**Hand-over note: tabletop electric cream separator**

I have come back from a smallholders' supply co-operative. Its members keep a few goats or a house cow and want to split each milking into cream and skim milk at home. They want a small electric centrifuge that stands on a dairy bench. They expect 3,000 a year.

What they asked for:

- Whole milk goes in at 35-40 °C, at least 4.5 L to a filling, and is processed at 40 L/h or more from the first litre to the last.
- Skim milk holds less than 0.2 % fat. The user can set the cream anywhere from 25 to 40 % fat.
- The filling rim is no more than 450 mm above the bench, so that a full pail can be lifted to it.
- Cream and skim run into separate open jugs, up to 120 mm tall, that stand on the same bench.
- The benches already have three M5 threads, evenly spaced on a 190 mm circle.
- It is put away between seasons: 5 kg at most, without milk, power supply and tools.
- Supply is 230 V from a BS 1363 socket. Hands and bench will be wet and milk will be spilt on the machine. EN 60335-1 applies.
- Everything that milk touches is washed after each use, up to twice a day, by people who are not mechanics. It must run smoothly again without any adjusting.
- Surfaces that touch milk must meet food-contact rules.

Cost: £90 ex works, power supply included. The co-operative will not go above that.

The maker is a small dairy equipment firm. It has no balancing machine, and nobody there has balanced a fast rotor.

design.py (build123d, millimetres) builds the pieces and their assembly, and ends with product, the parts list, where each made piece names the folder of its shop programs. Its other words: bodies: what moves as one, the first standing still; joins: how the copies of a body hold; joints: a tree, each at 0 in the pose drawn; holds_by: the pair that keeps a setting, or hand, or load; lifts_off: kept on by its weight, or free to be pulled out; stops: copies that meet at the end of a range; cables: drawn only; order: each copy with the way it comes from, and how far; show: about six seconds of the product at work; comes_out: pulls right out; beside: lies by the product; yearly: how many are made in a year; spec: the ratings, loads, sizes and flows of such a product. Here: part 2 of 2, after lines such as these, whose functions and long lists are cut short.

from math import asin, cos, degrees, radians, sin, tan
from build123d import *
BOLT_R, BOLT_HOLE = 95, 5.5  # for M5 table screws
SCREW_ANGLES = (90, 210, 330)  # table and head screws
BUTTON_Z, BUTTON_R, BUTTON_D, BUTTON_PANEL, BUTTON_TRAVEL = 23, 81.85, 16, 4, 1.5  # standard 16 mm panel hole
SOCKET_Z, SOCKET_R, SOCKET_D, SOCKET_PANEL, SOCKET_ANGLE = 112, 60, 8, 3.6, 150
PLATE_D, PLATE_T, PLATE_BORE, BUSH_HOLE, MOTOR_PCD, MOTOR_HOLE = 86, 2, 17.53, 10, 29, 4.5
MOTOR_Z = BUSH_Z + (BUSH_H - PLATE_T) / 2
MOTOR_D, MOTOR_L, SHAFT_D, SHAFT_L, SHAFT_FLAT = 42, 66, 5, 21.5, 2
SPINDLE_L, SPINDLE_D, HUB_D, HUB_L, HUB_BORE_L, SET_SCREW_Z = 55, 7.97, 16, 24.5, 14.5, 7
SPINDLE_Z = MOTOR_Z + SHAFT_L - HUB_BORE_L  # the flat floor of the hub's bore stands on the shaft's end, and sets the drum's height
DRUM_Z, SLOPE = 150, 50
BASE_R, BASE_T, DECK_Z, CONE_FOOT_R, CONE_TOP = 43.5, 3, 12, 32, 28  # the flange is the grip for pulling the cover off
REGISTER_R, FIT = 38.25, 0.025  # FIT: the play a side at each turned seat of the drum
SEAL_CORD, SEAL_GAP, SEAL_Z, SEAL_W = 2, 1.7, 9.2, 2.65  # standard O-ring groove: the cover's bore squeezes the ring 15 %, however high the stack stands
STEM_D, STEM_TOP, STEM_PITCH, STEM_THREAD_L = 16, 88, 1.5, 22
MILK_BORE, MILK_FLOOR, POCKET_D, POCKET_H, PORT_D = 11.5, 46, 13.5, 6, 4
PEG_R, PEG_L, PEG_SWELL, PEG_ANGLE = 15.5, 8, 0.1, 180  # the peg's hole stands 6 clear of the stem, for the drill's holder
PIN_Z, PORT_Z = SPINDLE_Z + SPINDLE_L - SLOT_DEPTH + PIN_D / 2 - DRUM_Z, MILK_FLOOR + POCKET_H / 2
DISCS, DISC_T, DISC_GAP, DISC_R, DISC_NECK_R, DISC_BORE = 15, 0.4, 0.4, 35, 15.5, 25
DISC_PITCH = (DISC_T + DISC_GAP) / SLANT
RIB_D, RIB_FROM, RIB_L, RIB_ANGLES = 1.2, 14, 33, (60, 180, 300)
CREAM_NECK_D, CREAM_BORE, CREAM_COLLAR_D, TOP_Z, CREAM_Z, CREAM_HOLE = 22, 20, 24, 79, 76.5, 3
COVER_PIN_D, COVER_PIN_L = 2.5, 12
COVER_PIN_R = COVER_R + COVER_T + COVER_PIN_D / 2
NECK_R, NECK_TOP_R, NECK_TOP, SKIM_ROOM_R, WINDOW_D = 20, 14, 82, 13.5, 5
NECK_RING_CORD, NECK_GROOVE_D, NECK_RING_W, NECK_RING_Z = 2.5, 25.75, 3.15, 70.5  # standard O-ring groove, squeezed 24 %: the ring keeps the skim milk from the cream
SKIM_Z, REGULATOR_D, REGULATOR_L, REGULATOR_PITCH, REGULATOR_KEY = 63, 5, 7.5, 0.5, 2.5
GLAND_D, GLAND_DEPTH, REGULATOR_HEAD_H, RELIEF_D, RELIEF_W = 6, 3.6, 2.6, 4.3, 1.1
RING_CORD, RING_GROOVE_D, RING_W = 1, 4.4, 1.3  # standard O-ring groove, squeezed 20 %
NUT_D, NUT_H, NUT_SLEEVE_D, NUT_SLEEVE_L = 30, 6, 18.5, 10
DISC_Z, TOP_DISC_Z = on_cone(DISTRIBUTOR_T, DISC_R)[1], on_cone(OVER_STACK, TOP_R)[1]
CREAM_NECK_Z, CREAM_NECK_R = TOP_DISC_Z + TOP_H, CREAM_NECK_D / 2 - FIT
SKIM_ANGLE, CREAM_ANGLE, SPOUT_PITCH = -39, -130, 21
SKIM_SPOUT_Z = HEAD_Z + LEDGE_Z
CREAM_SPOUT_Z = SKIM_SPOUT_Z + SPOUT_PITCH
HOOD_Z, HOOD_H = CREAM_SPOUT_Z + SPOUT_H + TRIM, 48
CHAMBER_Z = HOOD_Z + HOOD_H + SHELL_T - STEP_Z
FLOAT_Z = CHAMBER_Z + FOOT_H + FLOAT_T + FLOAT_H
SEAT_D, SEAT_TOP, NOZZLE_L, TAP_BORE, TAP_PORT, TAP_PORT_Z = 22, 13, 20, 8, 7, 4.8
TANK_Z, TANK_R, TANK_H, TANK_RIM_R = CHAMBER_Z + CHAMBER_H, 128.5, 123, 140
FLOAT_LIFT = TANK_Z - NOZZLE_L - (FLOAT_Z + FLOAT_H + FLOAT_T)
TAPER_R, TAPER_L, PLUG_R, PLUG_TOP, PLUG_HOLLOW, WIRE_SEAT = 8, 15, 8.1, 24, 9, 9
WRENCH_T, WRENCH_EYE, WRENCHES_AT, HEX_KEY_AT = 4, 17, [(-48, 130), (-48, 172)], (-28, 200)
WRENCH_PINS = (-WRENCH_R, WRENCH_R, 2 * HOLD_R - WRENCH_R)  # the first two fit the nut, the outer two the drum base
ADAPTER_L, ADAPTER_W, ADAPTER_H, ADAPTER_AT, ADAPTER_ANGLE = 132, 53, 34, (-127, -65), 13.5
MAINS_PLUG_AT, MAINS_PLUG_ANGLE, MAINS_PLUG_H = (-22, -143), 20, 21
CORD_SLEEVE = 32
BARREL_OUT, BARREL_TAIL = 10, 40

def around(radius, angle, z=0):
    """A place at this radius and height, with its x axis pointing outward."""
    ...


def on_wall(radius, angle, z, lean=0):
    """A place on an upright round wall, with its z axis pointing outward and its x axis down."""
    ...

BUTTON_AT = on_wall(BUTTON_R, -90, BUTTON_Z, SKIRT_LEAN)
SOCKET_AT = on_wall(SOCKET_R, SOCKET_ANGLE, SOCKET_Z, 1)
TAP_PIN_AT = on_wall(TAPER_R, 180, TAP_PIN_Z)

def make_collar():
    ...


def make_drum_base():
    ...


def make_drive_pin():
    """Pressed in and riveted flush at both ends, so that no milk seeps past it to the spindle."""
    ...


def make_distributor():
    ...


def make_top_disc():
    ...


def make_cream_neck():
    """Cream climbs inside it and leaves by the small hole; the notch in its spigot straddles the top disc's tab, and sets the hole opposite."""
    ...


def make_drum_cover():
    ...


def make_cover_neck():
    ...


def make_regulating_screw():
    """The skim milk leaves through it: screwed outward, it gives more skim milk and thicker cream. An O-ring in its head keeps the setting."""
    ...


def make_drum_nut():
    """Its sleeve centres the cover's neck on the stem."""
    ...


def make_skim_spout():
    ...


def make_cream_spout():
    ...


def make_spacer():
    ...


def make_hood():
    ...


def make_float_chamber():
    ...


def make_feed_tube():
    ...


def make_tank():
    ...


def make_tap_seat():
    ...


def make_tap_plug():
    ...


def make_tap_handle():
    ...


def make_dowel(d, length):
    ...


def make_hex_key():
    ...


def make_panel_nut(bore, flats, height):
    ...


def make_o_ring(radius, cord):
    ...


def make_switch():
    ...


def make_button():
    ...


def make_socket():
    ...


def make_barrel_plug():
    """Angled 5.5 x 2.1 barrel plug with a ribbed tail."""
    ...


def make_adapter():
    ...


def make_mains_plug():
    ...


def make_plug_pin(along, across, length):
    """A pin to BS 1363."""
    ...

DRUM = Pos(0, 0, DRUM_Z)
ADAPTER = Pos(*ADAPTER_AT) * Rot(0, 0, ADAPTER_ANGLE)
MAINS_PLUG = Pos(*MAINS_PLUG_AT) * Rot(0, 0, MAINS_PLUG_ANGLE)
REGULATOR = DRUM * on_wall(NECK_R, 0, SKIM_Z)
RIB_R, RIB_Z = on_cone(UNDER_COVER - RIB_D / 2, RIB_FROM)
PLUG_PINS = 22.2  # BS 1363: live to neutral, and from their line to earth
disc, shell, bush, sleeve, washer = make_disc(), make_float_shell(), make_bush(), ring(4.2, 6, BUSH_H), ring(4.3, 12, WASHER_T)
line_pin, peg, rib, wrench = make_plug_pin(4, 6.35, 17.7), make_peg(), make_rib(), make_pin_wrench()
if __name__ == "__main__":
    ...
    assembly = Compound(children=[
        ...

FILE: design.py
        Pos(0, 0, SPINDLE_Z + HUB_L) * make_collar(),  # Splash collar-1
        DRUM * make_drum_base(),  # Drum base-1
        DRUM * on_wall(0, 90, PIN_Z) * make_drive_pin(),  # Drive pin-1
        DRUM * around(PEG_R, PEG_ANGLE, CONE_TOP) * peg,  # Locating peg-1

        DRUM * Pos(0, 0, SEAL_Z) * make_o_ring(REGISTER_R - SEAL_GAP / 2, SEAL_CORD),  # Seal ring-1
        DRUM * make_distributor(),  # Distributor-1
        *[DRUM * Pos(0, 0, DISC_Z + k * DISC_PITCH) * disc for k in range(DISCS)],  # Disc
        DRUM * Pos(0, 0, TOP_DISC_Z) * make_top_disc(),  # Top disc-1
        *[DRUM * on_wall(RIB_R, a, RIB_Z, -SLOPE) * rib for a in RIB_ANGLES],  # Rib
        DRUM * Pos(0, 0, CREAM_NECK_Z) * make_cream_neck(),  # Cream neck-1
        DRUM * make_drum_cover(),  # Drum cover-1
        DRUM * make_cover_neck(),  # Cover neck-1
        DRUM * Pos(COVER_PIN_R, 0, 0) * make_dowel(COVER_PIN_D, COVER_PIN_L),  # Cover pin-1
        DRUM * Pos(0, 0, NECK_RING_Z) * make_o_ring((NECK_GROOVE_D / 2 + CREAM_NECK_R) / 2, NECK_RING_CORD),  # Neck ring-1
        REGULATOR * make_regulating_screw(),  # Regulating screw-1
        REGULATOR * Pos(0, 0, -REGULATOR_HEAD_H / 2) * make_o_ring((GLAND_D + RING_GROOVE_D) / 4, RING_CORD),  # Friction ring-1
        DRUM * Pos(0, 0, NECK_TOP) * make_drum_nut(),  # Drum nut-1
        around(0, SKIM_ANGLE, SKIM_SPOUT_Z) * make_skim_spout(),  # Skim spout-1
        Pos(0, 0, CREAM_SPOUT_Z) * make_spacer(),  # Spacer-1
        around(0, CREAM_ANGLE, CREAM_SPOUT_Z) * make_cream_spout(),  # Cream spout-1
        Pos(0, 0, HOOD_Z) * make_hood(),  # Hood-1
        Pos(0, 0, CHAMBER_Z) * make_float_chamber(),  # Float chamber-1
        Pos(0, 0, CHAMBER_Z) * make_feed_tube(),  # Feed tube-1
        *[Pos(0, 0, FLOAT_Z) * Rot(a, 0, 0) * shell for a in (0, 180)],  # Float shell
        Pos(0, 0, TANK_Z) * make_tank(),  # Tank-1
        Pos(0, 0, TANK_Z) * make_tap_seat(),  # Tap seat-1
        Pos(0, 0, TANK_Z) * make_tap_plug(),  # Tap plug-1
        Pos(0, 0, TANK_Z) * TAP_PIN_AT * peg,  # Tap pin-1
        Pos(0, 0, TANK_Z + PLUG_TOP - WIRE_SEAT) * make_tap_handle(),  # Tap handle-1
        BUTTON_AT * make_switch(),  # Switch-1
        BUTTON_AT * make_button(),  # Switch button-1
        BUTTON_AT * Pos(0, 0, -BUTTON_PANEL) * make_panel_nut(BUTTON_D, 19, 3),  # Switch nut-1
        SOCKET_AT * make_socket(),  # DC socket-1
        SOCKET_AT * Pos(0, 0, -SOCKET_PANEL) * make_panel_nut(SOCKET_D, 11, 2),  # Socket nut-1
        SOCKET_AT * make_barrel_plug(),  # DC plug-1
        ADAPTER * make_adapter(),  # Adapter-1
        MAINS_PLUG * make_mains_plug(),  # Mains plug-1
        *[MAINS_PLUG * Pos(-PLUG_PINS / 2, side * PLUG_PINS / 2, MAINS_PLUG_H) * line_pin for side in (1, -1)],  # Plug pin
        MAINS_PLUG * Pos(PLUG_PINS / 2, 0, MAINS_PLUG_H) * make_plug_pin(8, 4, 22.7),  # Earth pin-1
        *[Pos(at) * wrench for at in WRENCHES_AT],  # Pin wrench
        *[Pos(at) * Pos(x, 0, WRENCH_T) * peg for at in WRENCHES_AT for x in WRENCH_PINS],  # Wrench pin
        Pos(*HEX_KEY_AT, REGULATOR_KEY / 2) * make_hex_key(),  # Hex key-1
    ])


def made(name, material, finish, **more):
    return {name: {"folder": name.lower().replace(" ", "_"), "material": material, "finish": finish, **more}}


def thread(male, d, pitch, start, end):
    return {"threads": [{"male": male, "d": d, "pitch": pitch, "from": start, "to": end}]}


def cable(d, finish, start, bends, end):
    """A cable that leaves the place start along its z axis, runs through bends and enters the place end."""
    points = [start.position, *map(Vector, bends), end.position]
    ways = [start.z_axis.direction, *[(b - a).normalized() for a, b in zip(points, points[2:])], -end.z_axis.direction]
    return {"d": d, "finish": finish, "through": [["frame", list(p), list(w)] for p, w in zip(points, ways)]}


def twist_tie(at, angle, radius):
    """Two turns round a hank that lies along this angle."""
    turns = [Pos(at) * on_wall(0, angle, 0) * around(radius, 90 * k, 0.6 * k - 2.4) for k in range(9)]
    return {"d": 2, "finish": "black plastic", "through": [["frame", list(p.position), list(p.y_axis.direction)] for p in turns]}


def terminal(place, y, z):
    return place * Pos(0, y, z) * Rot(180, 0, 0)


def put(*copies, way=(0, 0, 1), travel=100):
    return {"put": list(copies), "from": list(way), "travel": travel}


def outward(angle):
    return cos(radians(angle)), sin(radians(angle)), 0


def three(name, first=1):
    return [f"{name}-{first + k}" for k in range(3)]


STAINLESS, POLISHED, RED = "stainless steel 304", "polished stainless steel", "#b80d22 paint"
MOTOR = "DC motor, 775 size, 12 V 40 W 9000 rpm, ball bearings, 5 mm shaft with flat, thermal cut-out"
LOCKED = " with nylon locking patch"
SWITCH = "latching push button, 16 mm, 12 V 10 A, with nut"
MAINS = "moulded BS 1363 plug, fused 3 A, on the adapter's fixed cord"
GROOVED_PIN = {"bought": "grooved pin ISO 8741, 3 x 8", "material": STAINLESS, "finish": "stainless steel", "grams": 0.4}
DISC_COPIES = [f"Disc-{k + 1}" for k in range(DISCS)]
WRENCH_SETS = [("Pin wrench-1", three("Wrench pin")), ("Pin wrench-2", three("Wrench pin", 4))]
DOWN = (0, 0, -1)
FULLY_IN, FULLY_OUT = (mm / REGULATOR_PITCH * 360 for mm in (REGULATOR_HEAD_H - GLAND_DEPTH, REGULATOR_L - GLAND_DEPTH))
BUTTON_OUT, SOCKET_OUT = BUTTON_AT.z_axis.direction, SOCKET_AT.z_axis.direction
# Both leads are hanked in loops with a radius of about three times their thickness
DC_HANK = [(-87, -9, 106), (-93, -8, 94), (-99, 7, 78), (-106, 28, 60), (-113, 49, 42), (-119, 60, 29), (-131, 60, 21), (-150, 51, 14), (-164, 52, 8), (-172, 61, 6),
           (-170, 73, 7), (-159, 78, 11), (-137, 71, 20), (-122, 72, 26), (-110, 82, 33), (-98, 92, 37), (-85, 90, 34), (-82, 79, 27), (-92, 70, 24), (-115, 67, 23),
           (-133, 59, 16), (-149, 51, 8), (-163, 51, 3), (-173, 62, 2), (-172, 79, 3), (-164, 88, 6), (-152, 87, 10), (-136, 75, 17), (-122, 76, 19), (-105, 95, 16),
           (-92, 108, 14), (-78, 107, 13), (-73, 94, 13), (-83, 83, 13), (-111, 74, 13), (-134, 63, 19), (-153, 57, 19), (-163, 71, 15), (-151, 84, 16), (-131, 75, 22),
           (-122, 76, 29), (-111, 84, 42), (-100, 79, 48), (-98, 66, 47), (-107, 59, 40), (-126, 63, 28), (-142, 48, 24), (-148, 32, 20)]
MAINS_HANK = [(-100, -197, 18), (-99, -227, 23), (-107, -244, 16), (-124, -247, 7), (-139, -235, 4), (-140, -215, 5), (-130, -201, 12), (-109, -191, 26), (-93, -180, 36),
              (-79, -172, 46), (-68, -158, 55), (-69, -139, 58), (-82, -126, 52), (-98, -128, 41), (-105, -143, 31), (-101, -173, 26), (-98, -194, 24), (-92, -229, 29),
              (-100, -247, 24), (-118, -251, 17), (-132, -239, 11), (-132, -220, 6), (-122, -205, 11), (-103, -196, 29), (-83, -179, 35), (-65, -164, 48), (-62, -141, 53),
              (-74, -125, 42), (-88, -131, 25), (-93, -156, 18), (-94, -183, 18), (-90, -202, 14), (-86, -218, 10), (-77, -242, 4), (-82, -261, 5), (-97, -270, 15),
              (-109, -262, 29), (-112, -241, 35), (-107, -218, 35), (-97, -203, 33), (-88, -190, 28), (-80, -169, 18)]

product = {
    "name": "Electric cream separator",
    "yearly": 3000,
    "pieces": {
        **made("Pedestal", "aluminium A380", RED),
        **made("Head", "aluminium A380", RED),
        **made("Motor plate", "steel DC01", "zinc steel"),
        **made("Spindle", "stainless steel 303", "stainless steel"),
        **made("Splash collar", "rubber NBR", "black rubber"),
        **made("Drum base", "aluminium 6061-T6", "aluminium", **thread(True, STEM_D, STEM_PITCH, [0, 0, STEM_TOP], [0, 0, STEM_TOP - STEM_THREAD_L])),
        **made("Drive pin", STAINLESS, "stainless steel", set=True),
        **made("Distributor", "acetal (POM)", "white plastic"),
        **made("Disc", STAINLESS, POLISHED),  # each is etched with its number, 1 to 15, which isn't drawn
        **made("Top disc", STAINLESS, "stainless steel"),
        **made("Rib", STAINLESS, "stainless steel"),
        **made("Cream neck", STAINLESS, "stainless steel"),
        **made("Drum cover", STAINLESS, POLISHED),
        **made("Cover neck", STAINLESS, POLISHED, **thread(False, REGULATOR_D, REGULATOR_PITCH, [NECK_R - GLAND_DEPTH, 0, SKIM_Z], [SKIM_ROOM_R, 0, SKIM_Z])),
        **made("Regulating screw", "brass C260", "brass", **thread(True, REGULATOR_D, REGULATOR_PITCH, [0, 0, -REGULATOR_HEAD_H - RELIEF_W], [0, 0, -REGULATOR_L])),
        **made("Drum nut", "brass C260", "brass", **thread(False, STEM_D, STEM_PITCH, [0, 0, -NUT_SLEEVE_L], [0, 0, NUT_H])),
        **made("Skim spout", STAINLESS, POLISHED),
        **made("Spacer", STAINLESS, POLISHED),
        **made("Cream spout", STAINLESS, POLISHED),
        **made("Hood", STAINLESS, POLISHED),
        **made("Float chamber", STAINLESS, POLISHED),
        **made("Feed tube", STAINLESS, "stainless steel"),
        **made("Float shell", STAINLESS, POLISHED),
        **made("Tank", STAINLESS, POLISHED),
        **made("Tap seat", STAINLESS, "stainless steel"),
        **made("Tap plug", STAINLESS, "chrome"),
        **made("Tap handle", STAINLESS, "stainless steel"),
        **made("Pin wrench", "mild steel S235", "zinc steel"),
        "Head screw": {"bought": "ISO4762 M5x10" + LOCKED, "material": STAINLESS, "finish": "stainless steel"},
        "Mount screw": {"bought": "ISO4762 M4x20" + LOCKED},
        "Motor screw": {"bought": "ISO4762 M4x6" + LOCKED},
        "Set screw": {"bought": "ISO4026 M4x6" + LOCKED},
        "Locating peg": GROOVED_PIN,
        "Tap pin": GROOVED_PIN,
        "Wrench pin": GROOVED_PIN,
        "Cover pin": {"bought": "ISO2338 2.5x12", "material": STAINLESS, "finish": "stainless steel"},
        "Hex key": {"bought": "hex key ISO 2936, 2.5", "material": "alloy steel 42CrMo4", "finish": "nickel", "grams": 3},
        "Seal ring": {"bought": "ORING 72x2", "material": "silicone", "finish": "yellow rubber"},  # 50 Shore A
        "Neck ring": {"bought": "ORING 21.5x2.5", "material": "silicone", "finish": "yellow rubber"},  # 50 Shore A
        "Friction ring": {"bought": "ORING 4.2x1", "material": "silicone", "finish": "yellow rubber"},
        "Rubber bush": {"bought": "anti-vibration shoulder bush 6 x 10 x 14, 5.5 high", "material": "rubber NBR", "finish": "black rubber", "grams": 0.7},
        "Bush sleeve": {"bought": "spacer sleeve 4.2 x 6 x 10", "material": "mild steel S235", "finish": "zinc steel", "grams": 1.1},
        "Washer": {"bought": "large washer ISO 7093, 4.3 x 12 x 1", "material": "mild steel S235", "finish": "zinc steel", "grams": 0.8},
        "Motor": {"bought": MOTOR, "material": "mild steel S235", "finish": "zinc steel", "grams": 330,
                  "threads": [{"male": False, "d": 4, "pitch": 0.7, "from": [x, 0, 0], "to": [x, 0, -6]} for x in (MOTOR_PCD / 2, -MOTOR_PCD / 2)]},
        "Motor shaft": {"bought": MOTOR, "material": "steel C45", "finish": "steel", "grams": 12},
        "Switch": {"bought": SWITCH, "material": STAINLESS, "finish": "stainless steel", "grams": 12, **thread(True, BUTTON_D, 1, [0, 0, 0], [0, 0, -14])},
        "Switch button": {"bought": SWITCH, "material": STAINLESS, "finish": "blackened steel", "grams": 2},
        "Switch nut": {"bought": "panel nut M16x1", "material": "brass C360", "finish": "nickel", "grams": 3, **thread(False, BUTTON_D, 1, [0, 0, 0], [0, 0, -3])},
        "DC socket": {"bought": "DC panel socket 5.5 x 2.1, 12 V 5 A", "material": "brass C360", "finish": "nickel", "grams": 4, **thread(True, SOCKET_D, 0.75, [0, 0, 0], [0, 0, -8])},
        "Socket nut": {"bought": "panel nut M8x0.75", "material": "brass C360", "finish": "nickel", "grams": 1, **thread(False, SOCKET_D, 0.75, [0, 0, 0], [0, 0, -2])},
        "DC plug": {"bought": "angled DC barrel plug 5.5 x 2.1, moulded on the adapter's two-core lead", "material": "PVC", "finish": "black plastic", "grams": 8},
        "Adapter": {"bought": "sealed power adapter IP67, 230 V to 12 V 5 A SELV, earthed and fused, with fixed mains cord and constant-current limit for starting motors",
                    "material": "PC-ABS V0", "finish": "#2b2c30 plastic", "grams": 400},
        "Mains plug": {"bought": MAINS, "material": "PVC", "finish": "black plastic", "grams": 40},
        "Plug pin": {"bought": MAINS, "material": "brass C260", "finish": "nickel", "grams": 4},
        "Earth pin": {"bought": MAINS, "material": "brass C260", "finish": "nickel", "grams": 6},
    },
    "bodies": {
        "frame": ["Pedestal-1"],
        # The drum turns with the spindle, but lifts off it once the spouts are away
        "rotor": ["Motor shaft-1", "Spindle-1", "Set screw-1", "Splash collar-1", "Drum base-1", "Drive pin-1", "Locating peg-1", "Seal ring-1", "Distributor-1",
                  *DISC_COPIES, "Top disc-1", *three("Rib"), "Cream neck-1", "Drum cover-1", "Cover neck-1", "Cover pin-1", "Neck ring-1", "Drum nut-1"],
        "regulator": ["Regulating screw-1", "Friction ring-1"],
        "float": ["Float shell-1", "Float shell-2"],
        "tap": ["Tap plug-1", "Tap handle-1", "Tap pin-1"],
        "button": ["Switch button-1"],
    },
    "joins": [
        ["Drive pin-1", "Drum base-1", "stake"], ["Locating peg-1", "Drum base-1", "press"], ["Splash collar-1", "Spindle-1", "press"],
        ["Tap pin-1", "Tap plug-1", "press"],
        *[[pin, wrench, "press"] for wrench, pins in WRENCH_SETS for pin in pins],
        ["Drive pin-1", "Spindle-1", "rests"],  # the pin carries the drum, and the slot drives the pin
        # TIG welds, closed all round
        ["Cover neck-1", "Drum cover-1", "weld"], ["Feed tube-1", "Float chamber-1", "weld"], ["Float shell-1", "Float shell-2", "weld"],
        ["Cream neck-1", "Top disc-1", "weld"], ["Tap seat-1", "Tank-1", "weld"], ["Tap handle-1", "Tap plug-1", "weld"],
        # Resistance welds. The cover's pin goes on only after the skirt is faced and bored, over a copper plug that fills the bore and keeps it cool and round
        *[[rib, "Top disc-1", "weld"] for rib in three("Rib")], ["Cover pin-1", "Drum cover-1", "weld"],
        # The milk path nests, and lifts off for washing; the spouts can also be swung round to where the jugs stand
        ["Skim spout-1", "Head-1", "rests"], ["Spacer-1", "Skim spout-1", "rests"], ["Cream spout-1", "Spacer-1", "rests"],
        ["Hood-1", "Cream spout-1", "rests"], ["Float chamber-1", "Hood-1", "rests"], ["Tank-1", "Float chamber-1", "rests"],
        # Plugged in by hand, and held by its contact springs
        ["DC plug-1", "DC socket-1", "press"],
    ],
    "joints": [
        # Anticlockwise from above, so that the run-up tightens the drum nut
        {"name": "spin", "type": "hinge", "on": "frame", "moves": "rotor", "at": [0, 0, MOTOR_Z], "axis": [0, 0, 1]},
        # Set with the drum stopped and lifted out: flush gives 35 % cream, a turn and a third in 20 %, and two thirds of a turn out 44 %
        {"name": "cream setting", "type": "screw", "on": "rotor", "moves": "regulator", "at": list(REGULATOR.position), "axis": [1, 0, 0], "pitch": REGULATOR_PITCH,
         "range": [FULLY_IN, FULLY_OUT], "comes_out": True, "holds_by": ["Friction ring-1", "Cover neck-1"]},
        # The float lies loose: it can also turn, and lifts out once the tank is off
        {"name": "float", "type": "slide", "on": "frame", "moves": "float", "at": [0, 0, FLOAT_Z], "axis": [0, 0, 1], "range": [0, FLOAT_LIFT], "holds_by": "load"},
        {"name": "tap", "type": "hinge", "on": "frame", "moves": "tap", "at": [0, 0, TANK_Z + TAP_PORT_Z], "axis": [0, 0, 1], "range": [0, 90], "lifts_off": True},
        {"name": "button", "type": "slide", "on": "frame", "moves": "button", "at": list(BUTTON_AT.position), "axis": list(-BUTTON_OUT), "range": [0, BUTTON_TRAVEL],
         "holds_by": ["Switch-1", "Switch button-1"]},
    ],
    "stops": [
        {"joint": "cream setting", "at": FULLY_IN, "between": ["Regulating screw-1", "Cover neck-1"]},
        *[{"joint": "tap", "at": at, "between": ["Tap pin-1", "Tap seat-1"]} for at in (0, 90)],
        {"joint": "float", "at": 0, "between": ["Float shell-2", "Float chamber-1"]},
        {"joint": "float", "at": FLOAT_LIFT, "between": ["Float shell-1", "Tap seat-1"]},
        {"joint": "button", "at": BUTTON_TRAVEL, "between": ["Switch button-1", "Switch-1"]},
    ],
    "cables": [
        # Plus: socket, switch, motor. Minus: motor, socket
        cable(2, "red plastic", terminal(SOCKET_AT, 2, -17), [(-33, 8, 95), (-30, -25, 50), (-10, -42, 30)], terminal(BUTTON_AT, -4, -28)),
        cable(2, "red plastic", terminal(BUTTON_AT, 4, -28), [(4, -34, 26)], terminal(Pos(0, 0, MOTOR_Z), -16, -MOTOR_L - 7)),
        cable(2, "black plastic", terminal(Pos(0, 0, MOTOR_Z), 16, -MOTOR_L - 7), [(-12, 22, 42), (-24, 26, 70), (-26, 22, 100)], terminal(SOCKET_AT, -2, -17)),
        # The adapter's lead has two cores and the mains cord three
        cable(3.5, "black rubber", SOCKET_AT * Pos(0, BARREL_TAIL, BARREL_OUT) * Rot(-90, 0, 0), DC_HANK, ADAPTER * on_wall(ADAPTER_L / 2 + 12, 90, ADAPTER_H / 2)),
        cable(6.5, "black rubber", ADAPTER * on_wall(ADAPTER_L / 2 + CORD_SLEEVE, -90, ADAPTER_H / 2), MAINS_HANK, MAINS_PLUG * on_wall(42, 180, MAINS_PLUG_H / 2)),
        twist_tie((-125, 67, 23), 17, 12), twist_tie((-96, -186, 25), 72, 14),
    ],

    "order": [
        put("Pedestal-1"),
        put("Switch-1", "Switch button-1", way=BUTTON_OUT, travel=35), put("Switch nut-1", way=-BUTTON_OUT, travel=30),
        put("DC socket-1", way=SOCKET_OUT, travel=25), put("Socket nut-1", way=-SOCKET_OUT, travel=20),
        {"group": "drive", "steps": [
            put("Motor plate-1"), put(*three("Rubber bush"), travel=15), put(*three("Rubber bush", 4), way=DOWN, travel=15),
            put(*three("Bush sleeve"), travel=15), put(*three("Washer", 4), travel=15),
            put("Motor-1", "Motor shaft-1", way=DOWN, travel=30), put("Motor screw-1", "Motor screw-2", travel=25),
            put("Spindle-1", travel=25), put("Set screw-1", way=outward(90), travel=15),
            put("Head-1"), put(*three("Washer"), way=DOWN), put(*three("Mount screw"), way=DOWN), put("Splash collar-1", travel=40)]},
        put("@drive"),
        *[put(screw, way=outward(a), travel=20) for screw, a in zip(three("Head screw"), SCREW_ANGLES)],
        {"group": "top", "steps": [put("Top disc-1"), put(*three("Rib")), put("Cream neck-1")]},
        {"group": "regulator", "steps": [put("Regulating screw-1"), put("Friction ring-1", way=outward(0), travel=10)]},
        {"group": "cover", "steps": [
            put("Drum cover-1"), put("Cover neck-1"), put("Cover pin-1", way=outward(0), travel=10), put("Neck ring-1", way=DOWN),
            put("@regulator", way=outward(0), travel=15)]},
        {"group": "drum", "steps": [
            put("Drum base-1"), put("Drive pin-1", way=outward(90), travel=20), put("Locating peg-1"), put("Seal ring-1"), put("Distributor-1"),
            *map(put, DISC_COPIES), put("@top"), put("@cover"), put("Drum nut-1")]},
        put("@drum"), put("Skim spout-1"), put("Spacer-1"), put("Cream spout-1"), put("Hood-1"),
        {"group": "chamber", "steps": [put("Float chamber-1"), put("Feed tube-1", way=DOWN)]}, put("@chamber"),
        {"group": "float", "steps": [put("Float shell-2"), put("Float shell-1")]}, put("@float"),
        {"group": "tank", "steps": [put("Tank-1"), put("Tap seat-1", way=DOWN)]}, put("@tank"),
        {"group": "tap", "steps": [put("Tap plug-1"), put("Tap handle-1"), put("Tap pin-1", way=outward(180), travel=10)]}, put("@tap", travel=140),
        put("DC plug-1", way=SOCKET_OUT, travel=20), put("Adapter-1", way=outward(180)),
        put("Mains plug-1", "Plug pin-1", "Plug pin-2", "Earth pin-1", way=outward(-90)),
        *[step for wrench, pins in WRENCH_SETS for step in (put(wrench, travel=20), put(*pins, travel=20))], put("Hex key-1", travel=20),
    ],
    "show": [
        {"move": {"button": BUTTON_TRAVEL}, "seconds": 0.5},
        {"move": {"spin": 720}, "seconds": 1.2},
        {"move": {"tap": 90, "spin": 1800}, "seconds": 1.3, "steady": True},
        {"move": {"float": FLOAT_LIFT - 0.5, "spin": 3240}, "seconds": 1.7, "steady": True},
        {"move": {"tap": 0, "float": 0, "spin": 4320}, "seconds": 1.3, "steady": True},
    ],
    "beside": ["Adapter-1", "Hex key-1", *[copy for wrench, pins in WRENCH_SETS for copy in (wrench, *pins)]],

    "spec": {
        "volts": 12, "watts": 40,
        "loads": [{"on": "Tank-1", "newtons": 55, "way": DOWN, "at": [0, 0, TANK_Z]},  # a full tank of milk
                  {"in": "Drum cover-1", "bar": 6}],  # the milk at the wall, at full speed
        "mates": [["Pedestal-1", f"PCD {2 * BOLT_R}"]],
        "flows": [
            {"of": "milk", "bar": 0.012, "in": [0, SEAT_D / 2 - 1, TANK_Z + TAP_PORT_Z], "out": [0, 0, TANK_Z - NOZZLE_L + 2], "open": {"tap": 90}, "shut": {"tap": 0}, "bore": 6},
            {"of": "milk", "bar": 0.004, "in": [0, 0, DRUM_Z + MILK_FLOOR + 10], "out": [-CREAM_NECK_D / 2, 0, DRUM_Z + CREAM_Z]},
            {"of": "milk", "bar": 0.004, "in": [0, 0, DRUM_Z + MILK_FLOOR + 10], "out": [NECK_R - 1, 0, DRUM_Z + SKIM_Z]},
        ],
    },
}
